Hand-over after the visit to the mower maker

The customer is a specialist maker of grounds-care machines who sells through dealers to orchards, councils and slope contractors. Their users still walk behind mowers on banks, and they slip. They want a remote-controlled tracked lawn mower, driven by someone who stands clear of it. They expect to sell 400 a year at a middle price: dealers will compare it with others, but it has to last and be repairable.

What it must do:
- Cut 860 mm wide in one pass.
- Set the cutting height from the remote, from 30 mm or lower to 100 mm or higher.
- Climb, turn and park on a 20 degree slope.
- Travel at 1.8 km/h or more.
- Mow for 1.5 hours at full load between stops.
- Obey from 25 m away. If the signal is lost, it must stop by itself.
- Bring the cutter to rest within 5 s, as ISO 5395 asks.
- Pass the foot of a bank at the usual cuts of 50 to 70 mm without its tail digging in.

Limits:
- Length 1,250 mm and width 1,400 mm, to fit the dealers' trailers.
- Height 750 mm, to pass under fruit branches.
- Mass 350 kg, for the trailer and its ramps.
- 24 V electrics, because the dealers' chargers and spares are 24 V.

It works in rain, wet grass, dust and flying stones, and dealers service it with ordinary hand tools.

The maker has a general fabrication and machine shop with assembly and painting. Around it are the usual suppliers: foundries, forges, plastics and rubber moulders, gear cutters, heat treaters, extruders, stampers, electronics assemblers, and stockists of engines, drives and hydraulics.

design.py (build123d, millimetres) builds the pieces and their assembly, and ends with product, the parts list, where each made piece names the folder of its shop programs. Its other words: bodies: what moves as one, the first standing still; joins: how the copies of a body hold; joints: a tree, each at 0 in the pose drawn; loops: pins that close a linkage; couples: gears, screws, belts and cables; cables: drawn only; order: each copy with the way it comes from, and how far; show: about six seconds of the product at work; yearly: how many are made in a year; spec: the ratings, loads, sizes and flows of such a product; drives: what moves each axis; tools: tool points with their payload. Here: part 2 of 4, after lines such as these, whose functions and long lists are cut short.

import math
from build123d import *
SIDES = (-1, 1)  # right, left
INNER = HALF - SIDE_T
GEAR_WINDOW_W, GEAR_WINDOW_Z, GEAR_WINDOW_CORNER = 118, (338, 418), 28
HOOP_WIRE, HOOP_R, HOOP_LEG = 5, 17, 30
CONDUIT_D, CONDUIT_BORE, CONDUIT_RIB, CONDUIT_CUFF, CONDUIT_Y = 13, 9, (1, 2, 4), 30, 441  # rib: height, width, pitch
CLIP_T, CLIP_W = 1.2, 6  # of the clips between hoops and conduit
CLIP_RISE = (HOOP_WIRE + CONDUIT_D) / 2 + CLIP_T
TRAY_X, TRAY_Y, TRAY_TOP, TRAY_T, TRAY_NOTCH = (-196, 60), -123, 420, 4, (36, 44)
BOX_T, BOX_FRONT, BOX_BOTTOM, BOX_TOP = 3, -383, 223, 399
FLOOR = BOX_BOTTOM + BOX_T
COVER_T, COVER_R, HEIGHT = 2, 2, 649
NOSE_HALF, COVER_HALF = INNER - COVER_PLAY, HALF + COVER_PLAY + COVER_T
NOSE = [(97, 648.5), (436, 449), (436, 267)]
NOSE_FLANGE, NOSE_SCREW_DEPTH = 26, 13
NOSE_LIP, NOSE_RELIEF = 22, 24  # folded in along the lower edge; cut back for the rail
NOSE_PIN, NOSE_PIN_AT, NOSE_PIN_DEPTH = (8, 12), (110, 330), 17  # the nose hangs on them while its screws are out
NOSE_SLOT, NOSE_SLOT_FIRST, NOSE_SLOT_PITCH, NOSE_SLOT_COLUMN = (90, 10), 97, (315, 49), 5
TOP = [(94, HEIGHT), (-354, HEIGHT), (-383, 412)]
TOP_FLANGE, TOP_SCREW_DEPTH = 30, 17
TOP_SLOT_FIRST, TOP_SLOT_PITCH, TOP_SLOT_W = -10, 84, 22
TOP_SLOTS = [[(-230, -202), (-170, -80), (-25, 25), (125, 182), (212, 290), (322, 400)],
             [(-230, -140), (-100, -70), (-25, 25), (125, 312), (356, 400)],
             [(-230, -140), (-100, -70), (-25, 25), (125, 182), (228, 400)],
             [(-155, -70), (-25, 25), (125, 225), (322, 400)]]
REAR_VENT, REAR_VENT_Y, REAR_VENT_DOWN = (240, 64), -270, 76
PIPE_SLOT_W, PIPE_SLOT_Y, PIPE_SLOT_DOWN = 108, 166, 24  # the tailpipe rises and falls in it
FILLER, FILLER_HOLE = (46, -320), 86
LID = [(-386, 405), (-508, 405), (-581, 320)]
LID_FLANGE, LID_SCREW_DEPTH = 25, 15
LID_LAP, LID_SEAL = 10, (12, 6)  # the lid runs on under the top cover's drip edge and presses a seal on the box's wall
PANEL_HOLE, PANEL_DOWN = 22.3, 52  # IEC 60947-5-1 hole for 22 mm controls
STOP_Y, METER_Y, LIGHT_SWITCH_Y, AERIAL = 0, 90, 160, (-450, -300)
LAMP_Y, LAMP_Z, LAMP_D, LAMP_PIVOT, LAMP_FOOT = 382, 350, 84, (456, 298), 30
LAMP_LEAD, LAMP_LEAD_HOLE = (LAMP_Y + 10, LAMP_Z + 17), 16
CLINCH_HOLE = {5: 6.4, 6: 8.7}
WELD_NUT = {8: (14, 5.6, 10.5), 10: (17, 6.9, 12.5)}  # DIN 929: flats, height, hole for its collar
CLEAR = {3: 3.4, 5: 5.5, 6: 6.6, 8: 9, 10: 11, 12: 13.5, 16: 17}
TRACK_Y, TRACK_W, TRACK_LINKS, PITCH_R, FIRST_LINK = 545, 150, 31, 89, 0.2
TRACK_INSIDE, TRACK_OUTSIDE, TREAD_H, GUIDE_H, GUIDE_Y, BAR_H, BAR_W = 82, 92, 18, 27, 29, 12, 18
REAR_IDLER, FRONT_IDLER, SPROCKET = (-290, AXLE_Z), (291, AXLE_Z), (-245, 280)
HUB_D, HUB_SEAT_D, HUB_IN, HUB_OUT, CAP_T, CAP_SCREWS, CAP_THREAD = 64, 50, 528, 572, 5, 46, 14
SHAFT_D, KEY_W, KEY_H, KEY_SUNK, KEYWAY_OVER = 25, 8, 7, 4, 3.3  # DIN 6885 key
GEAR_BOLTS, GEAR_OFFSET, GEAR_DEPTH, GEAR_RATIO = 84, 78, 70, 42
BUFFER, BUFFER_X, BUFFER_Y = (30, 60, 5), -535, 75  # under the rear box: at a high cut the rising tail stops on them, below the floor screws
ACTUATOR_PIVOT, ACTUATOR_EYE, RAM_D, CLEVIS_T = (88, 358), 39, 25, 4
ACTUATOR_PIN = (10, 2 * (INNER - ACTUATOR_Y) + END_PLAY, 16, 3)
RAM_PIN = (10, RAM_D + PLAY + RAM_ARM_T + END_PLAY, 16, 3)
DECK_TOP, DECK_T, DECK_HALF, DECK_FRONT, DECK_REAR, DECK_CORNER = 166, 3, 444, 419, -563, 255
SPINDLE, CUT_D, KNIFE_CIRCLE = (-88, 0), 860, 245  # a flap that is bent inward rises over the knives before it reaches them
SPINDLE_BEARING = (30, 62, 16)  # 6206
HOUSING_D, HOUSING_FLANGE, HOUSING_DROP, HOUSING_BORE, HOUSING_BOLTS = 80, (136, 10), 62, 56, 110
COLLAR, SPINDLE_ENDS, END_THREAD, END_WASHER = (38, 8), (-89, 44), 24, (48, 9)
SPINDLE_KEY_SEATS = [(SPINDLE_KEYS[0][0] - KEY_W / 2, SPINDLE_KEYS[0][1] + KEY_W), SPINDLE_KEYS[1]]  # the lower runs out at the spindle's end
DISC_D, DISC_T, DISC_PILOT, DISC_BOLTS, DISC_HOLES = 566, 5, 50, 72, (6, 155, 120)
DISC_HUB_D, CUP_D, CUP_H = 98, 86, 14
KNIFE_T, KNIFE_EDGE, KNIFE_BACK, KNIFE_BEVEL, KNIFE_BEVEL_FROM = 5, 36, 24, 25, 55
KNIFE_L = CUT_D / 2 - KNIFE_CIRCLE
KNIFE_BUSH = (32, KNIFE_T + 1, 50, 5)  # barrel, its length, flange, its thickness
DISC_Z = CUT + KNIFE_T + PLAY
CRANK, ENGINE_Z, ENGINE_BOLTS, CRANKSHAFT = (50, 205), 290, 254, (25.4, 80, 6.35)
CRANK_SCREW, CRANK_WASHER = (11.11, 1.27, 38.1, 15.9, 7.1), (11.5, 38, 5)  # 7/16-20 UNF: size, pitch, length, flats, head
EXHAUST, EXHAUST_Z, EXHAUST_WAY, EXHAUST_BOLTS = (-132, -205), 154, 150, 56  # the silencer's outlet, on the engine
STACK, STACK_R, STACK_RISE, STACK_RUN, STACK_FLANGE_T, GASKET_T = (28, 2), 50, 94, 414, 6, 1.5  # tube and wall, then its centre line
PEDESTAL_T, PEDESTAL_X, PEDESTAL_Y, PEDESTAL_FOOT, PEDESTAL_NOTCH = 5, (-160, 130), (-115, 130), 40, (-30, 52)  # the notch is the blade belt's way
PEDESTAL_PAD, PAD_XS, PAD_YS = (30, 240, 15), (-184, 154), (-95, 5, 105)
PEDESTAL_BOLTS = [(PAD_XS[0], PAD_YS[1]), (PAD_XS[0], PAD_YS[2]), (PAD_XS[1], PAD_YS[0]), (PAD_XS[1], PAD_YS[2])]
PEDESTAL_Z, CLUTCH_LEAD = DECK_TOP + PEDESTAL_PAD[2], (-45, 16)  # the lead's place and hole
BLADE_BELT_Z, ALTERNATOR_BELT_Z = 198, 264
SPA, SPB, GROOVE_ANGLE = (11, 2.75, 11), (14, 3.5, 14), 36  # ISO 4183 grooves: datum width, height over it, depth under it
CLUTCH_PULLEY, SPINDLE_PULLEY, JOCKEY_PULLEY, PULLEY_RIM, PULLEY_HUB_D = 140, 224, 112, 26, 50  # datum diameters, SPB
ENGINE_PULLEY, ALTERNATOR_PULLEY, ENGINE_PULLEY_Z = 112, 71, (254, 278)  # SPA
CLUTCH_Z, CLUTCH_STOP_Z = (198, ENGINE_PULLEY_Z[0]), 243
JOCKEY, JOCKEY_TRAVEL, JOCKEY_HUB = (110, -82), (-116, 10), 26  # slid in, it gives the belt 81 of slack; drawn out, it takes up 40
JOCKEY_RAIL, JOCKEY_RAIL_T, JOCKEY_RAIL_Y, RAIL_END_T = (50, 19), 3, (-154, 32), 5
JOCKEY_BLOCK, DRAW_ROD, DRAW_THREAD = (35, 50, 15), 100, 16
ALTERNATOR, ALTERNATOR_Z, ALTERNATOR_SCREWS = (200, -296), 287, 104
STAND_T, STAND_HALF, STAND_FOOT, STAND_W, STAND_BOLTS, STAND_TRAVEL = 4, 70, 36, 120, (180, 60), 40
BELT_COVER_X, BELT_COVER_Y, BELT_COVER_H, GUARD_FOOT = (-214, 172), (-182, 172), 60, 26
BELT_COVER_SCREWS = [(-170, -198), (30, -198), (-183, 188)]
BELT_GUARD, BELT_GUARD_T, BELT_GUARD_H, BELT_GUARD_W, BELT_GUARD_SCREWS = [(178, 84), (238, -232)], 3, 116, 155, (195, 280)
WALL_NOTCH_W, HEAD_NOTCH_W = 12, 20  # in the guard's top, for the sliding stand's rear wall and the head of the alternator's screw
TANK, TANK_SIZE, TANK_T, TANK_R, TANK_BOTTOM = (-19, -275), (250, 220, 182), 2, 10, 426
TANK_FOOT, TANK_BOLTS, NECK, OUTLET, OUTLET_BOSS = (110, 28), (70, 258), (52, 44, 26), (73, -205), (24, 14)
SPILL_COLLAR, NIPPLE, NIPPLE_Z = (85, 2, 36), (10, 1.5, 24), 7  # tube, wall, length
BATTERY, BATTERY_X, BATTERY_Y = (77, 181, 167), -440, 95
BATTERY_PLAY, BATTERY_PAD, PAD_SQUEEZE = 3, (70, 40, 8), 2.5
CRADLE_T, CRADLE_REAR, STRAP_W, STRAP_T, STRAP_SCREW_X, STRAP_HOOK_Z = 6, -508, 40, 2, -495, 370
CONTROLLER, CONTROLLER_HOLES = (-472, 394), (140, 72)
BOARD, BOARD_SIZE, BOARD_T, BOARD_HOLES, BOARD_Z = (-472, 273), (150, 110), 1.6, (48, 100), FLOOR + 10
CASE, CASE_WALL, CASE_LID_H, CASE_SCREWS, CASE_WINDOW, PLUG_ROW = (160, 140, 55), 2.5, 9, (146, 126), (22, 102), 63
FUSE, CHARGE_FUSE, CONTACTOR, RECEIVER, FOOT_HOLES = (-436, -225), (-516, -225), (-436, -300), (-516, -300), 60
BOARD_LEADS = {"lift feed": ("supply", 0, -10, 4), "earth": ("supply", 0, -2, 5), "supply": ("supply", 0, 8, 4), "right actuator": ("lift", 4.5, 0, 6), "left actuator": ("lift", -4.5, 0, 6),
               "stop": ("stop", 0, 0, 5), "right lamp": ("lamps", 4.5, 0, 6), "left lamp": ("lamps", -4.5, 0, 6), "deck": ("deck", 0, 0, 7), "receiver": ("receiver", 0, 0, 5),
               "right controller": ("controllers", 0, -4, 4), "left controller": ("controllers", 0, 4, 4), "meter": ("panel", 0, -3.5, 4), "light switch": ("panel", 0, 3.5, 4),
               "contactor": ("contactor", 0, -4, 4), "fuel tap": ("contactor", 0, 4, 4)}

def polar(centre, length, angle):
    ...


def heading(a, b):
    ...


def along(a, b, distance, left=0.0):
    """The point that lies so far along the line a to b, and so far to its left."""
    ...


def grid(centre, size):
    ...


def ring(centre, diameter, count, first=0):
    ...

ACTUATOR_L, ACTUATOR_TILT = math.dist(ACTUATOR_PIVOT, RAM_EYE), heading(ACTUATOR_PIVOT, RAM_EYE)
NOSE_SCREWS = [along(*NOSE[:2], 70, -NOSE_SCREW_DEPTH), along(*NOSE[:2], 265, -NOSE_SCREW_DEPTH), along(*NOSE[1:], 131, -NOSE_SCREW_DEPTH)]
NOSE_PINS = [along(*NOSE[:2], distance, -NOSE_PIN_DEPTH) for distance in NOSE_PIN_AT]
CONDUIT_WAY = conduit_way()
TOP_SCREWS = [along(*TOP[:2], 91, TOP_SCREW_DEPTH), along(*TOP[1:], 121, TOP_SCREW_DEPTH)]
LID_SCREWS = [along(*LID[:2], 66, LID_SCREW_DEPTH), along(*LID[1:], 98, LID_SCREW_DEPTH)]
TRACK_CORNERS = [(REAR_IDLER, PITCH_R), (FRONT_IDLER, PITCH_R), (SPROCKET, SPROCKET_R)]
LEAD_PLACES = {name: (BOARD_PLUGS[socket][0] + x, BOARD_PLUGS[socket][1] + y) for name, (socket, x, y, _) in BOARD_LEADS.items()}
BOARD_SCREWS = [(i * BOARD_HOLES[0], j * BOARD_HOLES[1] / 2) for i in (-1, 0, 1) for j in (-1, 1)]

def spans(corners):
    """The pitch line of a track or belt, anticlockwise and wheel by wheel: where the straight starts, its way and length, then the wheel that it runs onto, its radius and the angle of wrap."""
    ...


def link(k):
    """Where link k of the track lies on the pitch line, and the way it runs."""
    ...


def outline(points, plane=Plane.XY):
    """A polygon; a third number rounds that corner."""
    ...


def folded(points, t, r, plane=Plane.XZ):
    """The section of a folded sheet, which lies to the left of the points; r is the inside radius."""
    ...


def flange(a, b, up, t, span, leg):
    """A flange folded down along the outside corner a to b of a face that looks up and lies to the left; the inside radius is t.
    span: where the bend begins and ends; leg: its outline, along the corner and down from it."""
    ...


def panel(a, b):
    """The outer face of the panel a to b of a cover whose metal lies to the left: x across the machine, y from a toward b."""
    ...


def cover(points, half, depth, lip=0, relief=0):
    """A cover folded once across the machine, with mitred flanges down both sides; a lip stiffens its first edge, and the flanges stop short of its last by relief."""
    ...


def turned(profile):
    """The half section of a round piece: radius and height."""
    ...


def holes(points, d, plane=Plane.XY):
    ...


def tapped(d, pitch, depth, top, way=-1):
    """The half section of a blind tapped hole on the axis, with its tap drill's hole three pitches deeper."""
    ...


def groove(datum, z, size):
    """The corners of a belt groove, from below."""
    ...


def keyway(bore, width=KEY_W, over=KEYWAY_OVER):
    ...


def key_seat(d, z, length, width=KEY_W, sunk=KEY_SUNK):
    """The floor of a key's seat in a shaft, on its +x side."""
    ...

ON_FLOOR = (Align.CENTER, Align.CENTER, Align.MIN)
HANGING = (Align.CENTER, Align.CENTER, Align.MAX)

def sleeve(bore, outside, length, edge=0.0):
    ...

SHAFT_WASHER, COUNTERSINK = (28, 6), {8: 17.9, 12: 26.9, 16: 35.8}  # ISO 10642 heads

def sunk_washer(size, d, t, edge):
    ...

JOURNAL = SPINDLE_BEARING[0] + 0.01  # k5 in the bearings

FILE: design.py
def make_spindle():
    (low, high), r, (d, h) = SPINDLE_ENDS, JOURNAL / 2, COLLAR
    seat, free = SPINDLE_BEARING[0] / 2 - 0.01, HOUSING_FLANGE[1]
    with BuildPart() as part:
        revolve(turned([(0, low), (seat - 1, low), (seat, low + 1), (seat, -HOUSING_DROP - h), (d / 2, -HOUSING_DROP - h), (d / 2, -HOUSING_DROP), (r, -HOUSING_DROP),
                        (r, free - 1), (seat, free), (seat, high - 1), (seat - 1, high), (0, high)]), Axis.Z)
        for end, way in ((low, 1), (high, -1)):
            revolve(tapped(12, 1.75, END_THREAD, end, way), Axis.Z, mode=Mode.SUBTRACT)
        for z, length in SPINDLE_KEY_SEATS:
            extrude(key_seat(SPINDLE_BEARING[0], z, length), KEY_H, mode=Mode.SUBTRACT)
    return part.part


SPINDLE_SLEEVE = (SPINDLE_BEARING[0] + 0.2, COLLAR[0], HOUSING_DROP + HOUSING_FLANGE[1] - 2 * SPINDLE_BEARING[2])


def make_spindle_sleeve():
    return sleeve(*SPINDLE_SLEEVE, 0.3)


DISC_HUB_TOP = -HOUSING_DROP - COLLAR[1]
DISC_FACE = DISC_Z + DISC_T - DECK_TOP


def make_disc_hub():
    bore, r, pilot, low, rim = SPINDLE_BEARING[0] / 2, DISC_HUB_D / 2, DISC_PILOT / 2, DISC_FACE - DISC_T, DISC_HUB_TOP + CUP_H
    with BuildPart() as part:
        revolve(turned([(bore, low), (pilot - 1, low), (pilot, low + 1), (pilot, DISC_FACE), (r, DISC_FACE), (r, rim - 1), (r - 1, rim), (CUP_D / 2, rim),
                        (CUP_D / 2, DISC_HUB_TOP), (bore + 0.5, DISC_HUB_TOP), (bore, DISC_HUB_TOP - 0.5)]), Axis.Z)
        extrude(keyway(SPINDLE_BEARING[0]), low, mode=Mode.SUBTRACT)
        extrude(holes(ring((0, 0), DISC_BOLTS, 4, 45), 10), low, mode=Mode.SUBTRACT)  # M10
    return part.part


def make_end_washer():
    """It sinks the screw's head out of the way of stones."""
    return sunk_washer(12, *END_WASHER, 4)


def make_cutting_disc():
    count, radius, d = DISC_HOLES
    with BuildPart() as part:
        with BuildSketch():
            Circle(DISC_D / 2)
            add([holes([(0, 0)], DISC_PILOT + 0.2), holes(ring((0, 0), DISC_BOLTS, 4, 45), CLEAR[10])], mode=Mode.SUBTRACT)
            add([holes(ring((0, 0), 2 * KNIFE_CIRCLE, 2, 90), 16.2), holes(ring((0, 0), 2 * radius, count), d)], mode=Mode.SUBTRACT)
        extrude(amount=DISC_T)
    return part.part


def knife_blank():
    """Along x from its pivot; the edge leads at -y. It is flat, so that it swings right round under the disc when it strikes a stone."""
    corner = [(math.sqrt(KNIFE_L ** 2 - y ** 2), y) for y in (-KNIFE_EDGE, KNIFE_BACK)]
    with BuildPart() as part:
        with BuildSketch():
            with BuildLine():
                ThreePointArc((0, KNIFE_EDGE), (-KNIFE_EDGE, 0), (0, -KNIFE_EDGE))
                Line((0, -KNIFE_EDGE), corner[0])
                ThreePointArc(corner[0], (KNIFE_L, 0), corner[1])
                Line(corner[1], (0, KNIFE_EDGE))
            make_face()
            Circle(KNIFE_BUSH[0] / 2 + 0.25, mode=Mode.SUBTRACT)
        extrude(amount=KNIFE_T)
    return part.part


def make_knife():
    rise = KNIFE_T / math.tan(math.radians(KNIFE_BEVEL))
    with BuildPart() as part:
        add(knife_blank())
        extrude(outline([(-KNIFE_EDGE, 0), (rise - KNIFE_EDGE, KNIFE_T), (-KNIFE_EDGE, KNIFE_T)], Plane.YZ.offset(KNIFE_BEVEL_FROM)), KNIFE_L, mode=Mode.SUBTRACT)
    return part.part


def make_knife_bush():
    (d, length, collar, t), sink, bore = KNIFE_BUSH, COUNTERSINK[16] / 2, CLEAR[16] / 2
    with BuildPart() as part:
        revolve(turned([(bore, 0), (d / 2 - 0.5, 0), (d / 2, 0.5), (d / 2, length), (collar / 2, length), (collar / 2, length + t - 1), (collar / 2 - 1, length + t),
                        (sink, length + t), (bore, length + t - sink + bore)]), Axis.Z)
    return part.part


# Belts and engine mounts

PULLEY_HUB_Z = (HOUSING_FLANGE[1], SPINDLE_ENDS[1] + 1)
PULLEY_Z = BLADE_BELT_Z - DECK_TOP


def pulley_recess(side):
    """One side of the cast web, from the hub to the rim."""
    rim, z = SPINDLE_PULLEY / 2 - SPB[2] - 7, PULLEY_Z + side * 4
    return [(PULLEY_HUB_D / 2, PULLEY_HUB_Z[side > 0]), (PULLEY_HUB_D / 2 + 1, z, 3), (rim - 1, z, 3), (rim, PULLEY_Z + side * PULLEY_RIM / 2)]


def make_spindle_pulley():
    bore, r, (low, high) = SPINDLE_BEARING[0] / 2, SPINDLE_PULLEY / 2 + SPB[1], PULLEY_HUB_Z
    with BuildPart() as part:
        revolve(turned([(bore + 0.5, low), *pulley_recess(-1), (r, PULLEY_Z - PULLEY_RIM / 2), *groove(SPINDLE_PULLEY, PULLEY_Z, SPB), (r, PULLEY_Z + PULLEY_RIM / 2),
                        *pulley_recess(1)[::-1], (bore, high), (bore, low + 0.5)]), Axis.Z)
        extrude(keyway(SPINDLE_BEARING[0]), high, mode=Mode.SUBTRACT)
    return part.part


CRANK_KEYWAY_OVER, CRANK_KEY = 2.9, (-46, 60)  # 1/4 inch square key: middle and length


def make_engine_pulley():
    (low, high), bore, r = [z - ENGINE_Z for z in ENGINE_PULLEY_Z], CRANKSHAFT[0] / 2, ENGINE_PULLEY / 2 + SPA[1]
    with BuildPart() as part:
        revolve(turned([(bore, low), (r - 1, low), (r, low + 1), *groove(ENGINE_PULLEY, ALTERNATOR_BELT_Z - ENGINE_Z, SPA), (r, high - 1), (r - 1, high),
                        (bore + 0.5, high), (bore, high - 0.5)]), Axis.Z)
        extrude(keyway(CRANKSHAFT[0], CRANKSHAFT[2], CRANK_KEYWAY_OVER), low, mode=Mode.SUBTRACT)
    return part.part


def make_crank_washer():
    return sleeve(*CRANK_WASHER)


def hat(rear, front, foot, height, t):
    return folded([(front + foot, t), (front, t), (front, height), (rear, height), (rear, t), (rear - foot, t)], t, t)


def hat_end(rear, front, low, height, t):
    """The plate that is welded into one end of a hat; its upper corners clear the bends."""
    x0, x1, top = rear + t, front - t, height - t
    return outline([(x0, low), (x1, low), (x1, top - t), (x1 - t, top), (x0 + t, top), (x0, top - t)], Plane.XZ)


def make_engine_pedestal():
    (y0, y1), height, rear = PEDESTAL_Y, ENGINE_Z - PEDESTAL_Z, PEDESTAL_X[0]
    with BuildPart() as part:
        extrude(hat(*PEDESTAL_X, PEDESTAL_FOOT, height, PEDESTAL_T).moved(Pos(0, y1)), y1 - y0)
        extrude(outline([(y0, 0), (PEDESTAL_NOTCH[0], 0), (*PEDESTAL_NOTCH, 10), (y0, PEDESTAL_NOTCH[1])], Plane.YZ.offset(rear + PEDESTAL_T)), -PEDESTAL_FOOT - PEDESTAL_T, mode=Mode.SUBTRACT)
        with BuildSketch():
            add([holes([(0, 0)], 64.5), holes(ring((0, 0), ENGINE_BOLTS, 4, 45) + PEDESTAL_BOLTS, CLEAR[10])])
        extrude(amount=height, mode=Mode.SUBTRACT)
    return part.part


def make_pedestal_end():
    with BuildPart() as part:
        extrude(hat_end(*PEDESTAL_X, 4 - PEDESTAL_PAD[2], ENGINE_Z - PEDESTAL_Z, PEDESTAL_T), PEDESTAL_T / 2, both=True)
        for x, d in ((0, WELD_NUT[10][2]), CLUTCH_LEAD):
            extrude(holes([(x, CLUTCH_STOP_Z - PEDESTAL_Z)], d, Plane.XZ), PEDESTAL_T, both=True, mode=Mode.SUBTRACT)
    return part.part


def make_pedestal_pad():
    with BuildPart() as part:
        Box(*PEDESTAL_PAD, align=ON_FLOOR)
        extrude(holes([(0, y - PAD_YS[1]) for y in PAD_YS], 10), PEDESTAL_PAD[2], mode=Mode.SUBTRACT)  # M10
    return part.part


def make_alternator_stand():
    height = ALTERNATOR_Z - DECK_TOP
    with BuildPart() as part:
        extrude(hat(-STAND_HALF, STAND_HALF, STAND_FOOT, height, STAND_T), STAND_W / 2, both=True)
        with BuildSketch():
            add([holes([(0, 0)], 80.5), holes(ring((0, 0), ALTERNATOR_SCREWS, 2, -45), CLEAR[8])])
            with Locations(*grid((0, 0), STAND_BOLTS)):
                SlotCenterToCenter(STAND_TRAVEL, CLEAR[8], rotation=90)
        extrude(amount=height, mode=Mode.SUBTRACT)
    return part.part


def make_stand_end():
    with BuildPart() as part:
        extrude(hat_end(-STAND_HALF, STAND_HALF, 2 * STAND_T, ALTERNATOR_Z - DECK_TOP, STAND_T), STAND_T / 2, both=True)
    return part.part


def make_jockey_rail():
    """The jockey's screw runs in its slot, and clamps the block against its underside."""
    (w, h), (y0, y1) = JOCKEY_RAIL, JOCKEY_RAIL_Y
    with BuildPart() as part:
        extrude(folded([(w / 2, 0), (w / 2, h), (-w / 2, h), (-w / 2, 0)], JOCKEY_RAIL_T, JOCKEY_RAIL_T).moved(Pos(0, y1)), y1 - y0)
        with BuildSketch():
            SlotCenterPoint((0, sum(JOCKEY_TRAVEL) / 2), (0, JOCKEY_TRAVEL[1]), 12.5)
        extrude(amount=h, mode=Mode.SUBTRACT)
    return part.part


DRAW_Z = JOCKEY_RAIL[1] - JOCKEY_RAIL_T - JOCKEY_BLOCK[2] / 2


def make_rail_end():
    w, h = JOCKEY_RAIL[0] / 2 + 5, JOCKEY_RAIL[1] + 1
    with BuildPart() as part:
        extrude(outline([(-w, 0), (w, 0), (w, h, 3), (-w, h, 3)], Plane.XZ), RAIL_END_T)
        extrude(holes([(0, DRAW_Z)], CLEAR[8], Plane.XZ), RAIL_END_T, mode=Mode.SUBTRACT)
    return part.part


JOCKEY_SCREW_Y = 10  # from the block's middle, away from the draw rod


def make_jockey_block():
    """z = 0 is its middle; it is narrower than the flat of the rail."""
    with BuildPart() as part:
        Box(*JOCKEY_BLOCK)
        with Locations((0, JOCKEY_SCREW_Y)):
            Hole(6)  # M12
        end = Plane((0, -JOCKEY_BLOCK[1] / 2, 0), x_dir=(1, 0, 0), z_dir=(0, -1, 0))
        revolve(tapped(8, 1.25, DRAW_THREAD + 2, 0).moved(end.location), Axis.Y, mode=Mode.SUBTRACT)
    return part.part


def make_belt_cover():
    """Over spindle pulley, jockey and blade belt; it slides in from behind."""
    (x0, x1), (y0, y1), h, t = BELT_COVER_X, BELT_COVER_Y, BELT_COVER_H, COVER_T
    start, pedestal = x0 + 2 * t + 0.5, (CRANK[0] + PEDESTAL_X[0] - 2, CRANK[1] + PEDESTAL_Y[0] - 2)
    with BuildPart() as part:
        extrude(folded([(y1 + GUARD_FOOT, t), (y1, t), (y1, h), (y0, h), (y0, t), (y0 - GUARD_FOOT, t)], t, t, Plane.YZ.offset(start)), x1 - start, dir=(1, 0, 0))
        extrude(outline([(x0 + 2 * t, y0 + 2 * t), (start, y0 + 2 * t), (start, y1 - 2 * t), (x0 + 2 * t, y1 - 2 * t)], Plane.XY.offset(h)), -t)
        width = y1 - y0
        add(flange((x0, y1, h), (x0, y0, h), (0, 0, 1), t, (2 * t, width - 2 * t), [(2 * t, 2 * t), (width - 2 * t, 2 * t), (width - 2 * t, h - 2, 3), (2 * t, h - 2, 3)]))
        with BuildSketch():
            add([outline([(*pedestal, 5), (x1, pedestal[1]), (x1, y1 + GUARD_FOOT), (pedestal[0], y1 + GUARD_FOOT)]), holes(BELT_COVER_SCREWS, CLEAR[6] + 0.4)])
            SlotCenterPoint((JOCKEY[0], sum(JOCKEY_TRAVEL) / 2), (JOCKEY[0], JOCKEY_TRAVEL[1]), 28)  # for a spanner
        extrude(amount=h, mode=Mode.SUBTRACT)
        for y, way, x, high in ((y0 + t, 1, JOCKEY[0] - JOCKEY_RAIL[0], JOCKEY_RAIL[1] + 2), (y1 - t, -1, CRANK[0] + PEDESTAL_X[0] - PEDESTAL_FOOT - 4, PEDESTAL_PAD[2] + 3)):
            extrude(outline([(x, 0), (x1, 0), (x1, high), (x, high, 5)], Plane.XZ.offset(-y)), way * (GUARD_FOOT + t), mode=Mode.SUBTRACT)  # over the draw rod, and over the pad
    return part.part


def make_belt_guard():
    """Along x from the pedestal to the alternator's stand, with its wall on y = 0; it closes the slot under the nose."""
    length, h, t, w = math.dist(*BELT_GUARD), BELT_GUARD_H, BELT_GUARD_T, BELT_GUARD_W
    foot, lean = BELT_GUARD_SCREWS[1] + 20, math.tan(math.radians(heading(*BELT_GUARD) + 90))
    stand_wall, screw = (ALTERNATOR[0] - STAND_HALF + STAND_T / 2, ALTERNATOR[1] + STAND_W / 2), ring(ALTERNATOR, ALTERNATOR_SCREWS, 2, -45)[1]
    with BuildPart() as part:
        extrude(folded([(GUARD_FOOT, t), (0, t), (0, h), (-w, h)], t, t, Plane.YZ), length, dir=(1, 0, 0))
        extrude(outline([(foot, 0), (length, 0), (length, 2 * t), (foot, 2 * t)], Plane.XZ.offset(t)), -GUARD_FOOT - t, mode=Mode.SUBTRACT)
        with BuildSketch():
            add([outline([(length, -2 * t), (length - (w - 2 * t) * lean, -w), (length, -w)]), holes([(x, GUARD_FOOT - 10) for x in BELT_GUARD_SCREWS], CLEAR[6] + 0.4)])
            with Locations(Location(BELT_GUARD[0], heading(*BELT_GUARD)).inverse()):
                for point, width in ((stand_wall, WALL_NOTCH_W), (screw, HEAD_NOTCH_W)):
                    with Locations(point):
                        SlotCenterToCenter(STAND_TRAVEL, width, rotation=90)
        extrude(amount=h, mode=Mode.SUBTRACT)
    return part.part


def make_exhaust_stack():
    """Up from the silencer, then along x and out through the top cover's rear panel."""
    with BuildPart() as part:
        with BuildLine(Plane.XZ) as path:
            FilletPolyline((0, 0), (0, STACK_RISE), (STACK_RUN, STACK_RISE), radius=STACK_R)
        with BuildSketch():
            Circle(STACK[0] / 2)
            Circle(STACK[0] / 2 - STACK[1], mode=Mode.SUBTRACT)
        sweep(path=path.wire())
    return part.part


def exhaust_flange(bore, screws, t):
    with BuildPart() as part:
        with BuildSketch():
            RectangleRounded(STACK[0] + 16, EXHAUST_BOLTS + 24, 16)
            add([holes([(0, 0)], bore), holes(ring((0, 0), EXHAUST_BOLTS, 2, 90), screws)], mode=Mode.SUBTRACT)
        extrude(amount=t)
    return part.part


def make_stack_flange():
    return exhaust_flange(STACK[0] + 0.3, CLEAR[8], STACK_FLANGE_T)


# Fuel tank; the shells meet at z = 0

def tank_shell(way, opening, d):
    x, y, z = (v / 2 for v in TANK_SIZE)
    with BuildPart() as part:
        extrude(folded([(way * x, 0), (way * x, way * z), (-way * x, way * z), (-way * x, 0)], TANK_T, TANK_R), y, both=True)
        extrude(holes([(opening[0] - TANK[0], opening[1] - TANK[1])], d), way * z, mode=Mode.SUBTRACT)
    return part.part


def make_tank_top():
    return tank_shell(1, FILLER, NECK[1] + 4.3)


def make_tank_bottom():
    return tank_shell(-1, OUTLET, OUTLET_BOSS[0] - 5.7)


def make_tank_end():
    x, low, (width, reach) = TANK_SIZE[0] / 2 + 3, 2 * TANK_T, TANK_FOOT
    high = TANK_BOTTOM - TRAY_TOP + TANK_SIZE[2] + 3
    with BuildPart() as part:
        extrude(outline([(-x, low, 14), (x, low, 14), (x, high, 14), (-x, high, 14)], Plane.XZ), -TANK_T)
        extrude(folded([(0, 20), (0, 0), (reach + TANK_T, 0)], TANK_T, TANK_T, Plane.YZ), width / 2, both=True)
        extrude(holes([(s * TANK_BOLTS[0] / 2, (TANK_BOLTS[1] - TANK_SIZE[1]) / 2) for s in SIDES], CLEAR[6] + 0.4), TANK_T, mode=Mode.SUBTRACT)
    return part.part


NECK_THREAD, NECK_RELIEF = 12, 4  # M52 x 2


def make_filler_neck():
    (r, bore), top = (d / 2 for d in NECK[:2]), NECK[2]
    relief = top - NECK_THREAD
    with BuildPart() as part:
        revolve(turned([(bore, -TANK_T), (bore + 2, -TANK_T), (bore + 2, 0), (r, 0), (r, relief - NECK_RELIEF), (r - 1.5, relief - NECK_RELIEF), (r - 1.5, relief), (r, relief),
                        (r, top - 1.5), (r - 1.5, top), (bore, top)]), Axis.Z)
    return part.part


def make_outlet_boss():
    r, h = OUTLET_BOSS[0] / 2, OUTLET_BOSS[1]
    with BuildPart() as part:
        revolve(turned([(6, -TANK_T), (r - 3, -TANK_T), (r - 3, 0), (r, 0), (r, h - 0.5), (r - 0.5, h), (6, h)]), Axis.Z)  # M12 through
    return part.part


def make_spill_collar():
    """It catches what runs over at the filler, and a hose leads that to the ground."""
    d, wall, length = SPILL_COLLAR
    with BuildPart() as part:
        add(sleeve(d - 2 * wall, d, length))
        extrude(holes([(0, NIPPLE_Z)], NIPPLE[0] + 0.2, Plane.YZ), -d, mode=Mode.SUBTRACT)
    return part.part


def make_drain_nipple():
    d, wall, length = NIPPLE
    return sleeve(d - 2 * wall, d, length)


# Covers

def make_nose():
    with BuildPart() as part:
        add(cover(NOSE[::-1], NOSE_HALF, NOSE_FLANGE, NOSE_LIP, NOSE_RELIEF))
        with BuildSketch(panel(NOSE[1], NOSE[0])):
            with Locations((0, math.dist(*NOSE[:2]) - NOSE_SLOT_FIRST - NOSE_SLOT_PITCH[1] * (NOSE_SLOT_COLUMN - 1) / 2)):
                with GridLocations(*NOSE_SLOT_PITCH, 3, NOSE_SLOT_COLUMN):
                    SlotOverall(*NOSE_SLOT)
        extrude(amount=-COVER_T, mode=Mode.SUBTRACT)
        with BuildSketch(Plane.YZ.offset(NOSE[2][0])):
            add(holes([(s * LAMP_Y, LAMP_PIVOT[1]) for s in SIDES], CLEAR[8]))
            add(holes([(s * LAMP_LEAD[0], LAMP_LEAD[1]) for s in SIDES], LAMP_LEAD_HOLE))  # lamp leads
        extrude(amount=-COVER_T, mode=Mode.SUBTRACT)
        with BuildSketch(Plane.XZ):
            add(holes(NOSE_SCREWS, CLINCH_HOLE[6]))
            for peg, distance in zip(NOSE_PINS, NOSE_PIN_AT):
                SlotCenterPoint(along(*NOSE[:2], distance, -NOSE_FLANGE), peg, NOSE_PIN[0] + 1)
        extrude(amount=NOSE_HALF, both=True, mode=Mode.SUBTRACT)
    return part.part


def make_top_cover():
    with BuildPart() as part:
        add(cover(TOP, COVER_HALF, TOP_FLANGE))
        with BuildSketch(Plane.XY.offset(HEIGHT)):
            for k, row in enumerate(TOP_SLOTS):
                for y0, y1 in row:
                    with Locations((TOP_SLOT_FIRST - k * TOP_SLOT_PITCH, (y0 + y1) / 2)):
                        RectangleRounded(TOP_SLOT_W, y1 - y0, 3)
            add(holes([FILLER], FILLER_HOLE))
        extrude(amount=-COVER_T, mode=Mode.SUBTRACT)
        with BuildSketch(panel(*TOP[1:])):
            with Locations((REAR_VENT_Y, REAR_VENT_DOWN)):
                RectangleRounded(*REAR_VENT, 20)
            with Locations((PIPE_SLOT_Y, PIPE_SLOT_DOWN)):
                RectangleRounded(PIPE_SLOT_W, math.dist(*TOP[1:]), 20, align=(Align.CENTER, Align.MIN))
        extrude(amount=-COVER_T, mode=Mode.SUBTRACT)
        extrude(holes(TOP_SCREWS, CLEAR[6], Plane.XZ), COVER_HALF, both=True, mode=Mode.SUBTRACT)
    return part.part


def make_rear_lid():
    with BuildPart() as part:
        add(cover(LID, COVER_HALF, LID_FLANGE))
        (x, z), y = LID[0], INNER - 2
        extrude(outline([(x, -y), (x + LID_LAP, -y, 3), (x + LID_LAP, y, 3), (x, y)], Plane.XY.offset(z)), -COVER_T)
        extrude(holes([(y, PANEL_DOWN) for y in (STOP_Y, METER_Y, LIGHT_SWITCH_Y)], PANEL_HOLE, panel(*LID[1:])), -COVER_T, mode=Mode.SUBTRACT)
        extrude(holes([AERIAL], CLEAR[6], Plane.XY.offset(LID[0][1])), -COVER_T, mode=Mode.SUBTRACT)
        extrude(holes(LID_SCREWS, CLEAR[6], Plane.XZ), COVER_HALF, both=True, mode=Mode.SUBTRACT)
    return part.part


def make_lamp_bracket():
    half, back = LAMP_FOOT / 2 + COVER_T, NOSE[2][0] - LAMP_PIVOT[0]
    with BuildPart() as part:
        extrude(folded([(10, half), (back, half), (back, -half), (10, -half)], COVER_T, COVER_T, Plane.XY), 10, both=True)
        extrude(outline([(back, -10), (10, -10, 9), (10, 10, 9), (back, 10)], Plane.XZ), half, both=True, mode=Mode.INTERSECT)
        extrude(holes([(0, 0)], CLEAR[6], Plane.XZ), half, both=True, mode=Mode.SUBTRACT)
        extrude(holes([(0, 0)], CLEAR[8], Plane.YZ), back, mode=Mode.SUBTRACT)
    return part.part


# Electrics

STRAP_Z = FLOOR + BATTERY[2] + BATTERY_PAD[2] - PAD_SQUEEZE


def make_battery_strap():
    back, front, foot = BATTERY_X - BATTERY[0] / 2 - 3, BATTERY_X + BATTERY[0] / 2 + 7.5, FLOOR + CRADLE_T
    with BuildPart() as part:
        extrude(folded([(CRADLE_REAR, foot), (back, foot), (back, STRAP_Z), (front, STRAP_Z), (front, STRAP_HOOK_Z), (BOX_FRONT + 2, STRAP_HOOK_Z)], STRAP_T, STRAP_T), STRAP_W / 2, both=True)
        extrude(holes([(STRAP_SCREW_X, 0)], CLEAR[6], Plane.XY.offset(foot)), STRAP_T, mode=Mode.SUBTRACT)
    return part.part


def make_control_board():
    with BuildPart() as part:
        with BuildSketch():
            Rectangle(*BOARD_SIZE)
            add(holes(BOARD_SCREWS, 3.2), mode=Mode.SUBTRACT)
        extrude(amount=BOARD_T)
    return part.part


# Bought units

def make_track():
    """150 x 60 x 31 rubber track: tread lugs outside, guide lugs and steel drive bars inside, a window between each two bars."""
    inside, outside, edge = PITCH_R - TRACK_INSIDE, PITCH_R - TRACK_OUTSIDE, TRACK_W / 2
    with BuildPart() as lugs:
        for s in SIDES:
            for foot, tip, y, z0, z1 in (((34, 50), (6, 49), edge - 25, outside + 3, outside - TREAD_H), ((50, 30), (24, 14), 27, outside + 5, outside - TREAD_H),
                                         ((22, 14), (11, 9), GUIDE_Y, inside - 1, inside + GUIDE_H)):
                for size, z in ((foot, z0), (tip, z1)):
                    with BuildSketch(Plane.XY.offset(z)):
                        with Locations((0, s * y)):
                            Rectangle(*size)
                loft()
        with BuildSketch(Plane.XZ):
            with Locations((0, inside + BAR_H - 18)):
                Circle(18)
            with Locations((0, inside - 3)):
                Rectangle(40, 20, align=(Align.CENTER, Align.MIN), mode=Mode.INTERSECT)
        extrude(amount=BAR_W / 2, both=True)
    places = lambda shift: [Pos(x, 0, z) * Rot(0, -way, 0) for (x, z), way in (link(k + shift) for k in range(TRACK_LINKS))]
    with BuildPart() as part:
        with BuildSketch(Plane.XZ):
            for inward, mode in ((outside, Mode.ADD), (inside, Mode.SUBTRACT)):
                with BuildLine():
                    for start, way, _, centre, radius, wrap in spans(TRACK_CORNERS):
                        arc = [polar(centre, radius - inward, way - 90 + share * wrap) for share in (0, 0.5, 1)]
                        Line(polar(start, inward, way + 90), arc[0])
                        ThreePointArc(*arc)
                make_face(mode=mode)
        extrude(amount=edge, both=True)
        with Locations(*places(0.5)):
            Box(25, BAR_W - 2, 24, mode=Mode.SUBTRACT)
        with Locations(*places(0)):
            add(lugs.part)
    return part.part


# The gear motor: z = 0 is its flange, +z points out of the machine, and the motor lies toward +x.
OUTPUT_END, OUTPUT_SHOULDER, OUTPUT_KEY = HUB_OUT - INNER - 1, HUB_IN - INNER, (TRACK_Y + 4 - INNER, 32)
MOTOR_END, BRAKE_END = -GEAR_DEPTH - 140, -GEAR_DEPTH - 190
GEAR_FLANGE = grid((0, 0), (GEAR_BOLTS, GEAR_BOLTS))


def make_gearbox_case():
    w, top, low = GEAR_WINDOW_W / 2 - 2, GEAR_WINDOW_Z[1] - SPROCKET[1] - 2, -56
    c = GEAR_WINDOW_CORNER - 1
    with BuildPart() as part:
        extrude(outline([(low, -w, 12), (top - c, -w, 6), (top, c - w, 6), (top, w - c, 6), (top - c, w, 6), (low, w, 12)]), -GEAR_DEPTH)
        revolve(turned([(0, 0), (25, 0), (25, 10), (22, 16), (0, 16)]), Axis.Z)
        with Locations((GEAR_OFFSET + 12, 0)):
            Cylinder(22, 2, align=ON_FLOOR)
        bosses = [(top - 28, s * (w - 20)) for s in SIDES]
        extrude(holes(bosses, 14), 3)
        extrude(holes(bosses, 7), 3, mode=Mode.SUBTRACT)
        revolve(turned([(0, 16), (15.02, 16), (15.02, -20), (49, -20), (49, -46), (15.02, -46), (15.02, -62), (0, -62)]), Axis.Z, mode=Mode.SUBTRACT)
        extrude(holes([(GEAR_OFFSET, 0)], 60, Plane.XY.offset(-20)), 20 - GEAR_DEPTH, mode=Mode.SUBTRACT)
        extrude(holes(GEAR_FLANGE, 8), -16, mode=Mode.SUBTRACT)
    return part.part


def make_gearbox_shaft():
    r = SHAFT_D / 2 - 0.01
    with BuildPart() as part:
        revolve(turned([(0, -61.8), (15, -61.8), (15, -45), (48, -45), (48, -21), (15, -21), (15, OUTPUT_SHOULDER), (r, OUTPUT_SHOULDER), (r, OUTPUT_END - 1),
                        (r - 1, OUTPUT_END), (4, OUTPUT_END), (4, OUTPUT_END - 22), (0, OUTPUT_END - 22)]), Axis.Z)
        extrude(key_seat(SHAFT_D, *OUTPUT_KEY), KEY_H, mode=Mode.SUBTRACT)
    return part.part

def make_motor_stator():
    top = -GEAR_DEPTH
    with BuildPart() as part:
        revolve(turned([(8.52, top), (55, top), (55, top - 14), (49, top - 14), (49, MOTOR_END + 14), (55, MOTOR_END + 14), (55, MOTOR_END), (8.52, MOTOR_END),
                        (8.52, MOTOR_END + 20), (30, MOTOR_END + 20), (30, top - 20), (8.52, top - 20)]), Axis.Z)
        with BuildSketch(Plane.XY.offset(top - 14)):
            with PolarLocations(51, 20):
                Rectangle(7, 4)
        extrude(amount=MOTOR_END - top + 28)
        with Locations((58, 0, top - 50)):
            Box(26, 44, 56)
    return part.part


def make_motor_rotor():
    top = -GEAR_DEPTH
    with BuildPart() as part:
        revolve(turned([(0, -21), (29.5, -21), (29.5, top + 4), (8.5, top + 4), (8.5, top - 20.2), (29.3, top - 20.2), (29.3, MOTOR_END + 20.2), (8.5, MOTOR_END + 20.2),
                        (8.5, MOTOR_END - 8), (36, MOTOR_END - 8), (36, MOTOR_END - 14), (0, MOTOR_END - 14)]), Axis.Z)
    return part.part


def make_motor_brake():
    with BuildPart() as part:
        revolve(turned([(9, MOTOR_END), (48, MOTOR_END), (48, BRAKE_END, 8), (0, BRAKE_END), (0, MOTOR_END - 14.3), (37, MOTOR_END - 14.3), (37, MOTOR_END - 7.7),
                        (9, MOTOR_END - 7.7)]), Axis.Z)
    return part.part


# The actuator: along x from its rear pin, with the motor upright; +y is inboard on the right one, outboard on the left.
GEAR_HEAD, FOOT_PLATE, SLEEVE_SEAM, RAM_SLEEVE, RAM_TUBE, TUBE_SEAT = (20, 70), 6, 84, 116, 186, 15


def actuator_head(inboard):
    with BuildPart() as part:
        with Locations((sum(GEAR_HEAD) / 2, 0, 0)):
            Box(GEAR_HEAD[1] - GEAR_HEAD[0], 44, 46)
        chamfer(part.edges().filter_by(Axis.X), 3)
        with Locations(*[(sum(GEAR_HEAD) / 2, s * 22, -17) for s in SIDES]):
            Box(GEAR_HEAD[1] - GEAR_HEAD[0], 3, 1.5, mode=Mode.SUBTRACT)
        extrude(holes([(s * 19.6, -20.6) for s in SIDES], 4.6, Plane.YZ.offset(GEAR_HEAD[0] + 22)), 32)  # tie bolts
        extrude(holes([(0, 0)], 30, Plane.YZ.offset(GEAR_HEAD[0])), 4, mode=Mode.SUBTRACT)
        revolve(outline([(GEAR_HEAD[1], 0), (GEAR_HEAD[1], 20), (SLEEVE_SEAM - 1, 20), (SLEEVE_SEAM, 19), (SLEEVE_SEAM + 1, 20), (RAM_SLEEVE, 20), (RAM_SLEEVE, 0)]), Axis.X)
        extrude(holes([(0, 0)], RAM_D + 0.1, Plane.YZ.offset(GEAR_HEAD[1])), RAM_SLEEVE - GEAR_HEAD[1], mode=Mode.SUBTRACT)
        with Locations((48, inboard * 12, 0)):
            Cylinder(22, 102, align=ON_FLOOR)
        extrude(holes([(48, inboard * 12)], 38, Plane.XY.offset(102)), -4, mode=Mode.SUBTRACT)
        extrude(holes([(0, 0)], 36, Plane.YZ.offset(RAM_SLEEVE)), -TUBE_SEAT, mode=Mode.SUBTRACT)
    return part.part


def make_right_actuator():
    return actuator_head(1)


def make_left_actuator():
    return actuator_head(-1)


def make_actuator_foot():
    """The bright plate that closes the gear head, with the rear eye."""
    back = GEAR_HEAD[0] - FOOT_PLATE
    with BuildPart() as part:
        with BuildSketch(Plane.YZ.offset(back)):
            RectangleRounded(45, 47, 3)
        extrude(amount=FOOT_PLATE)
        extrude(holes([(0, 0)], 30, Plane.YZ.offset(GEAR_HEAD[0])), 4)
        with BuildSketch(Plane.XZ):
            Circle(11)
            Rectangle(back, 22, align=(Align.MIN, Align.CENTER))
            Circle(ACTUATOR_PIN[0] / 2, mode=Mode.SUBTRACT)
        extrude(amount=ACTUATOR_EYE / 2, both=True)
    return part.part


def make_actuator_cap():
    with BuildPart() as part:
        Cylinder(23, 6, align=ON_FLOOR)
        chamfer(part.edges().sort_by(Axis.Z)[-1], 1.5)
        Cylinder(19, 4, align=HANGING)
    return part.part


def make_actuator_tube():
    r, end = RAM_D / 2 + 0.05, RAM_TUBE - RAM_SLEEVE
    with BuildPart() as part:
        revolve(turned([(r, -TUBE_SEAT), (18, -TUBE_SEAT), (18, end), (16, end), (16, end - 6), (r, end - 6)]), Axis.Z)
    return part.part


def make_actuator_wiper():
    r = RAM_D / 2 + 0.05
    with BuildPart() as part:
        revolve(turned([(r, -6), (16, -6), (16, 0), (18.5, 0), (18.5, 6), (17.5, 7), (r, 7)]), Axis.Z)
    return part.part


def make_actuator_ram():
    with BuildPart() as part:
        revolve(turned([(0, 122), (RAM_D / 2, 122), (RAM_D / 2, ACTUATOR_L + 11), (RAM_D / 2 - 2, ACTUATOR_L + 13), (0, ACTUATOR_L + 13)]), Axis.Z)
        extrude(holes([(0, ACTUATOR_L)], RAM_PIN[0], Plane.YZ), RAM_D, both=True, mode=Mode.SUBTRACT)
    return part.part


# The engine: z = 0 is its foot, on the crankshaft's axis; the cylinder points to -y.
ENGINE_FEET = ring((0, 0), ENGINE_BOLTS, 4, 45)
STARTER, CARBURETTOR = (-128, 98), (92, -258)
EXHAUST_SCREWS = ring(EXHAUST, EXHAUST_BOLTS, 2, EXHAUST_WAY + 90)


def make_engine_block():
    with BuildPart() as part:
        revolve(turned([(16.02, -4), (32, -4), (32, 0), (144, 0), (144, 26), (126, 34), (126, 150), (16.02, 150)]), Axis.Z)
        with Locations((0, -180, 90)):
            Box(84, 150, 84)
            with Locations(*[(0, 45 - 12 * k, 0) for k in range(9)]):
                Box(124, 4, 116)
        with BuildSketch(Plane.XZ.offset(240)):
            with Locations((0, 90)):
                RectangleRounded(124, 116, 14)
        extrude(amount=42)
        with BuildSketch(Plane.XZ.offset(282)):
            with Locations((0, 90)):
                RectangleRounded(96, 92, 22)
        extrude(amount=22, taper=12)
        with Locations((*polar((0, 0), 120, heading((0, 0), STARTER)), 125)):
            Cylinder(26, 50)
        with Locations((112, 78, 30)):
            Cylinder(13, 120, align=ON_FLOOR)  # oil filler
        extrude(holes(ENGINE_FEET, 10), 22, mode=Mode.SUBTRACT)
        extrude(holes([STARTER], 64), 150, mode=Mode.SUBTRACT)
    return part.part


def make_engine_shroud():
    with BuildPart() as part:
        revolve(turned([(0, 150), (170, 150), (170, 245, 40), (112, 245), (104, 262, 10), (0, 262)]), Axis.Z)
        extrude(outline([(-110, -100), (-72, -268, 30), (72, -268, 30), (110, -100)], Plane.XY.offset(150)), 72, taper=8)
        revolve(turned([(0, 150), (135, 150), (135, 235), (90, 235), (90, 257), (0, 257)]), Axis.Z, mode=Mode.SUBTRACT)
        with BuildSketch(Plane.XY.offset(250)):
            with PolarLocations(56, 18):
                SlotOverall(52, 7)
        extrude(amount=15, mode=Mode.SUBTRACT)
    return part.part


def make_engine_starter():
    with BuildPart() as part:
        revolve(turned([(0, 44), (26, 44), (32, 50), (32, 150), (0, 150)]), Axis.Z)
        with Locations((-8, 14, 44)):
            Cylinder(5, 20)  # terminal
    return part.part


def make_engine_silencer():
    with BuildPart() as part:
        with BuildSketch(Plane.XZ.offset(135)):
            with Locations((EXHAUST[0], 92)):
                SlotOverall(112, 84, rotation=90)
        extrude(amount=135)
        fillet(part.edges().filter_by(Plane.XZ), 10)
        extrude(holes([(-258, 92)], 30, Plane.YZ.offset(-62)), -40)
        with BuildSketch(Plane.XY.offset(EXHAUST_Z)):
            with Locations(EXHAUST):
                RectangleRounded(STACK[0] + 16, EXHAUST_BOLTS + 24, 16, rotation=EXHAUST_WAY)
        extrude(amount=-30)
        with BuildSketch(Plane.XY.offset(EXHAUST_Z)):
            add([holes([EXHAUST], STACK[0] - 2 * STACK[1]), holes(EXHAUST_SCREWS, 8)])
        extrude(amount=-16, mode=Mode.SUBTRACT)
    return part.part


def make_exhaust_gasket():
    return exhaust_flange(STACK[0] - 2 * STACK[1], CLEAR[8], GASKET_T)


def make_engine_air_cleaner():
    with BuildPart() as part:
        with Locations((146, -222, 135)):
            Box(58, 124, 140)
        fillet(part.edges(), 14)
        extrude(holes([(-258, 92)], 34, Plane.YZ.offset(62)), 62)
        with Locations((*CARBURETTOR, 48)):
            Cylinder(20, 36, align=ON_FLOOR)  # carburettor bowl
    return part.part


def make_crankshaft():
    (d, length, key), shoulder = CRANKSHAFT, ENGINE_PULLEY_Z[1] - ENGINE_Z
    r = d / 2 - 0.01
    with BuildPart() as part:
        revolve(turned([(0, END_THREAD - length), (CRANK_SCREW[0] / 2, END_THREAD - length), (CRANK_SCREW[0] / 2, -length), (r - 1, -length), (r, 1 - length), (r, shoulder), (16, shoulder), (16, 150.2),
                        (30, 150.2), (30, 165), (118, 165), (118, 200), (0, 200)]), Axis.Z)
        with BuildSketch(Plane.XY.offset(200)):
            with PolarLocations(92, 12):
                Rectangle(48, 3, rotation=25)
        extrude(amount=28)
        extrude(key_seat(d, *CRANK_KEY, key, key - CRANK_KEYWAY_OVER + 0.1), key, mode=Mode.SUBTRACT)
    return part.part


# The clutch-brake: z = 0 is the lower end of its hub, and the field's fork points to +y.
CLUTCH_H, CLUTCH_HUB_R, CLUTCH_FIELD_R, CLUTCH_STOP = CLUTCH_Z[1] - CLUTCH_Z[0], 20, 72, CLUTCH_STOP_Z - CLUTCH_Z[0]


def make_clutch_field():
    """The coil, with the brake's shroud."""
    bore, r, top = CLUTCH_HUB_R + 0.05, CLUTCH_FIELD_R, CLUTCH_H - 1
    with BuildPart() as part:
        revolve(turned([(bore, 34), (r + 2, 34), (r + 2, 14), (r + 5, 14), (r + 5, 37), (r, 37), (r, top, 4), (bore, top),
                        (bore, 50.1), (30.05, 50.1), (30.05, 38.9), (bore, 38.9)]), Axis.Z)
        with BuildSketch(Plane.XY.offset(CLUTCH_STOP)):
            add(outline([(-24, r - 10), (24, r - 10), (18, 108, 5), (-18, 108, 5)]))
            SlotCenterPoint((0, 108), (0, 82), CLEAR[10], mode=Mode.SUBTRACT)
        extrude(amount=2.5, both=True)
        with Locations((CLUTCH_LEAD[0], 58, CLUTCH_STOP)):
            Box(14, 24, 10)  # plug
    return part.part


def make_clutch_rotor():
    """With the field's bearing."""
    bore = CRANKSHAFT[0] / 2
    with BuildPart() as part:
        revolve(turned([(bore, 0), (CLUTCH_HUB_R, 0), (CLUTCH_HUB_R, 22), (CLUTCH_FIELD_R, 22), (CLUTCH_FIELD_R, 33.8), (CLUTCH_HUB_R, 33.8),
                        (CLUTCH_HUB_R, 39), (30, 39), (30, 50), (CLUTCH_HUB_R, 50), (CLUTCH_HUB_R, CLUTCH_H), (bore, CLUTCH_H)]), Axis.Z)
        extrude(keyway(CRANKSHAFT[0], CRANKSHAFT[2], CRANK_KEYWAY_OVER), CLUTCH_H, mode=Mode.SUBTRACT)
    return part.part


def make_clutch_pulley():
    """With its armature, which the coil draws against the rotor and springs draw back against the brake."""
    z, r = BLADE_BELT_Z - CLUTCH_Z[0], CLUTCH_PULLEY / 2 + SPB[1]
    with BuildPart() as part:
        revolve(turned([(CLUTCH_HUB_R, 1), (30, 1), (34, z - 12), (r, z - 12), *groove(CLUTCH_PULLEY, z, SPB), (r, z + 12), (50, z + 12), (50, 16), (CLUTCH_FIELD_R, 16),
                        (CLUTCH_FIELD_R, 22), (CLUTCH_HUB_R, 22)]), Axis.Z)
    return part.part


def make_jockey_hub():
    with BuildPart() as part:
        add(sleeve(12.2, 22, JOCKEY_HUB))
        revolve(turned([(11, 7), (20, 7), (20, JOCKEY_HUB - 7), (11, JOCKEY_HUB - 7)]), Axis.Z)
    return part.part


def make_jockey_pulley():
    """z = 0 is the middle of its groove."""
    r, half = JOCKEY_PULLEY / 2 + SPB[1], JOCKEY_HUB / 2
    side = [(20.05, half - 6.9), (12, half - 6.9), (12, half - 3), (25, half - 3), (28, 3), (37, 3), (40, half - 2.5), (r, half - 2.5)]
    with BuildPart() as part:
        revolve(turned([*((x, -z) for x, z in side), *groove(JOCKEY_PULLEY, 0, SPB), *side[::-1]]), Axis.Z)
    return part.part


def make_alternator():
    with BuildPart() as part:
        revolve(turned([(8.52, -3), (40, -3), (40, 0), (62, 0), (62, 30), (58, 30), (58, 70), (62, 70), (62, 104, 8), (50, 104), (50, 120, 6), (0, 120), (0, 90), (8.52, 90),
                        (8.52, 75), (42, 75), (42, 25), (8.52, 25)]), Axis.Z)
        with BuildSketch(Plane.XY.offset(76)):
            with PolarLocations(62, 16):
                Rectangle(8, 8)
        extrude(amount=18, mode=Mode.SUBTRACT)
        extrude(holes(ring((0, 0), ALTERNATOR_SCREWS, 2, -45), 8), 18, mode=Mode.SUBTRACT)
        with Locations((0, 56, 50)):
            Box(30, 24, 24)  # plug
    return part.part


def make_alternator_rotor():
    z, r = ALTERNATOR_BELT_Z - ALTERNATOR_Z, ALTERNATOR_PULLEY / 2 + SPA[1]
    with BuildPart() as part:
        revolve(turned([(0, z - 20), (12, z - 20), (12, z - 10), (r, z - 10), *groove(ALTERNATOR_PULLEY, z, SPA), (r, z + 10), (8.5, z + 10), (8.5, 25.2), (41.3, 25.2),
                        (41.3, 74.8), (8.5, 74.8), (8.5, 88), (0, 88)]), Axis.Z)
    return part.part


def belt(size, *pulleys):
    """A wedge belt round those pulleys, each a centre and a datum diameter."""
    (width, over, under), slope = size, math.tan(math.radians(GROOVE_ANGLE / 2))
    line = spans([(centre, d / 2) for centre, d in pulleys])
    with BuildPart() as part:
        with BuildLine() as path:
            for start, way, _, centre, radius, wrap in line:
                arc = [polar(centre, radius, way - 90 + share * wrap) for share in (0, 0.5, 1)]
                Line(start, arc[0])
                ThreePointArc(*arc)
        start, way = line[0][:2]
        section = [(out, s * (width / 2 + out * slope)) for out, s in ((over - 0.2, 1), (4 - under, 1), (4 - under, -1), (over - 0.2, -1))]
        sweep(outline(section, Plane((*start, 0), x_dir=polar((0, 0), 1, way - 90), z_dir=polar((0, 0), 1, way))), path.wire())
    return part.part


def make_blade_belt():
    return belt(SPB, (CRANK, CLUTCH_PULLEY), (SPINDLE, SPINDLE_PULLEY), (JOCKEY, JOCKEY_PULLEY))


def make_alternator_belt():
    return belt(SPA, (CRANK, ENGINE_PULLEY), (ALTERNATOR, ALTERNATOR_PULLEY))


def make_fuel_cap():
    with BuildPart() as part:
        revolve(turned([(NECK[0] / 2, -10), (32, -10), (32, 6, 4), (0, 6), (0, 0), (NECK[0] / 2, 0)]), Axis.Z)
        with BuildSketch(Plane.XY.offset(6)):
            SlotOverall(54, 12, rotation=90)
        extrude(amount=8, taper=10)
    return part.part


def make_fuel_tap():
    with BuildPart() as part:
        revolve(turned([(2.5, -12), (6, -12), (6, 0), (11, 0), (11, 22), (14, 22), (14, 52, 3), (0, 52), (0, 16), (2.5, 16)]), Axis.Z)
        extrude(holes([(0, 12)], 7, Plane.YZ), 26)
        extrude(holes([(0, 12)], 4, Plane.YZ), 26, mode=Mode.SUBTRACT)
        with Locations((-16, 0, 40)):
            Box(8, 12, 10)  # plug
    return part.part


def make_lamp():
    """Along z, with its foot's pivot at the origin and its middle toward +x."""
    up, r = LAMP_Z - LAMP_PIVOT[1], LAMP_D / 2
    with BuildPart() as part:
        revolve(turned([(0, -15), (r - 14, -15), (r, -2), (r, 17), (r - 3, 17), (r - 3, 4), (0, 4)]).moved(Pos(up, 0)), Axis((up, 0, 0), (0, 0, 1)))
        with BuildSketch(Plane.XZ):
            Circle(8)
            with Locations((0, -4)):
                Rectangle(13, 12, align=(Align.MIN, Align.MIN))
            Circle(CLEAR[6] / 2, mode=Mode.SUBTRACT)
        extrude(amount=LAMP_FOOT / 2, both=True)
    return part.part


def make_lamp_reflector():
    r = LAMP_D / 2 - 3
    with BuildPart() as part:
        revolve(turned([(0, 4), (r, 4), (r, 17), (r + 3, 17), (r + 3, 20), (r - 3, 20), (r - 3, 16), (0, 16)]), Axis.Z)
        with Locations((0, 0, 11), *[(x, y, 11) for x, y in ring((0, 0), 48, 6)]):
            Cone(3, 11, 10, mode=Mode.SUBTRACT)
    return part.part


def make_lamp_lens():
    r = LAMP_D / 2 - 6
    with BuildPart() as part:
        revolve(turned([(0, 18), (r, 18), (r, 21), (r - 12, 23), (0, 23.5)]), Axis.Z)
    return part.part


def make_battery():
    (x, y, z), ends = BATTERY, [s * (BATTERY[1] / 2 - 12) for s in SIDES]
    with BuildPart() as part:
        Box(x, y, z, align=ON_FLOOR)
        fillet(part.edges().filter_by(Axis.Z), 3)
        with Locations(*[(15 - x / 2, end, z) for end in ends]):
            Box(32, 26, 16, align=HANGING, mode=Mode.SUBTRACT)
        with Locations(*[(20 - x / 2, end, z - 16) for end in ends]):
            Box(4, 12, 14, align=ON_FLOOR)
    return part.part


def make_motor_controller():
    with BuildPart() as part:
        with BuildSketch():
            RectangleRounded(CONTROLLER_HOLES[0] + 14, 92, 5)
            add(holes(grid((0, 0), CONTROLLER_HOLES), CLEAR[5]), mode=Mode.SUBTRACT)
        extrude(amount=4)
        Box(122, 84, 44, align=ON_FLOOR)
        with Locations((0, 0, 4)):
            with GridLocations(10, 0, 12, 1):
                Box(3, 92, 36, align=ON_FLOOR)
        with Locations((0, 0, 44)):
            with GridLocations(40, 40, 3, 2):
                Box(18, 18, 8, align=ON_FLOOR)  # supply studs, motor, Hall and command plugs
    return part.part


def footed(width):
    with BuildSketch() as shape:
        RectangleRounded(FOOT_HOLES + 14, width, 6)
        add(holes(ring((0, 0), FOOT_HOLES, 2), CLEAR[5]), mode=Mode.SUBTRACT)
    return shape.sketch


def make_fuse_holder():
    with BuildPart() as part:
        extrude(footed(30), 4)
        Box(46, 30, 20, align=ON_FLOOR)
        extrude(holes(ring((0, 0), 32, 2), 8), 34)
        with Locations((0, 0, 20)):
            Box(18, 16, 8, align=ON_FLOOR)
    return part.part


def relay_can(d, height):
    with BuildPart() as part:
        extrude(footed(24), 4)
        Cylinder(d / 2, height, align=ON_FLOOR)
        chamfer(part.edges().sort_by(Axis.Z)[-1], 3)
        extrude(holes(ring((0, 0), 24, 2), 8), height + 14)
        with Locations((0, d / 2, height - 14)):
            Box(14, 12, 8)  # coil plug
    return part.part


def make_contactor():
    return relay_can(46, 58)


def make_starter_solenoid():
    return relay_can(42, 40)


def make_receiver():
    with BuildPart() as part:
        extrude(footed(32), 4)
        Box(46, 32, 18, align=ON_FLOOR)
    return part.part


def case_shell(height):
    """Open toward +z, with a pillar in each corner."""
    with BuildPart() as part:
        with BuildSketch():
            RectangleRounded(*CASE[:2], 7)
        extrude(amount=height)
        with BuildSketch(Plane.XY.offset(CASE_WALL)):
            Rectangle(CASE[0] - 2 * CASE_WALL, CASE[1] - 2 * CASE_WALL)
            with GridLocations(*CASE_SCREWS, 2, 2):
                RectangleRounded(14, 12, 3, mode=Mode.SUBTRACT)
        extrude(amount=height, mode=Mode.SUBTRACT)
        extrude(holes(grid((0, 0), CASE_SCREWS), CLEAR[5]), height, mode=Mode.SUBTRACT)
    return part.part


def make_board_case():
    with BuildPart() as part:
        add(case_shell(CASE[2] - CASE_LID_H))
        extrude(holes(BOARD_SCREWS, 7), BOARD_Z - FLOOR)
        extrude(holes(BOARD_SCREWS, 3, Plane.XY.offset(BOARD_Z - FLOOR)), -8, mode=Mode.SUBTRACT)
    return part.part


def make_case_lid():
    with BuildPart() as part:
        add(case_shell(CASE_LID_H))
        with BuildSketch():
            with GridLocations(2 * PLUG_ROW, 0, 2, 1):
                RectangleRounded(*CASE_WINDOW, 4)
        extrude(amount=CASE_WALL, mode=Mode.SUBTRACT)
    return part.part


def case_grommet(side):
    """A split rubber strip over one row of plugs, which closes round each lead; z = 0 is the lid's top."""
    with BuildPart() as part:
        for lip, z, t in ((2, 0, 3), (0, -CASE_WALL, CASE_WALL), (1, -CASE_WALL - 1.5, 1.5)):
            with BuildSketch(Plane.XY.offset(z)):
                with Locations((side * PLUG_ROW, 0)):
                    RectangleRounded(CASE_WINDOW[0] + 2 * lip, CASE_WINDOW[1] + 2 * lip, 4 + lip)
            extrude(amount=t)
        with BuildSketch():
            add([holes([place], BOARD_LEADS[name][3]) for name, place in LEAD_PLACES.items() if place[0] * side > 0])
        extrude(amount=5, both=True, mode=Mode.SUBTRACT)
    return part.part


def make_power_grommet():
    return case_grommet(1)


def make_signal_grommet():
    return case_grommet(-1)


def make_sponge(*size):
    with BuildPart() as part:
        Box(*size, align=HANGING)
    return part.part


def make_deck_buffer():
    with BuildPart() as part:
        Box(*BUFFER, align=HANGING)
    return part.part


def make_conduit():
    """Corrugated, with a plain cuff in each hoop."""
    (high, wide, pitch), way = CONDUIT_RIB, CONDUIT_WAY
    with BuildPart() as part:
        with BuildLine(Plane.XZ) as path:
            for k in range(0, len(way) - 1, 2):
                ThreePointArc(*way[k:k + 3])
        with BuildSketch(Plane.YZ.offset(way[0][0])):
            with Locations((0, way[0][1])):
                Circle(CONDUIT_D / 2 - high)
                Circle(CONDUIT_BORE / 2, mode=Mode.SUBTRACT)
        sweep(path=path.wire())
        line = path.wire()
        count = round(line.length / pitch)
        with Locations(*[Plane(line @ (k / count), z_dir=line % (k / count)).offset(-wide / 2) for k in range(1, count)]):
            add(sleeve(CONDUIT_BORE + high, CONDUIT_D, wide))
        with Locations(*[Plane((x, 0, z), z_dir=(s, 0, 0)) for s, (x, z) in zip(SIDES, (way[0], way[-1]))]):
            add(sleeve(CONDUIT_BORE, CONDUIT_D, CONDUIT_CUFF))
    return part.part


def make_conduit_clip():
    """Two crossed jaws: one round the hoop's wire, along y, and over it one round the conduit, along x."""
    with BuildPart() as part:
        for plane, d, mouth in ((Plane.XZ, HOOP_WIRE, -90), (Plane.YZ.shift_origin((0, 0, CLIP_RISE)), CONDUIT_D, 0)):
            with BuildSketch(plane):
                Circle(d / 2 + CLIP_T)
                Circle(d / 2, mode=Mode.SUBTRACT)
                with Locations(polar((0, 0), d / 2, mouth)):
                    Rectangle(d, 0.8 * d, rotation=mouth, mode=Mode.SUBTRACT)
            extrude(amount=CLIP_W / 2, both=True)
    return part.part
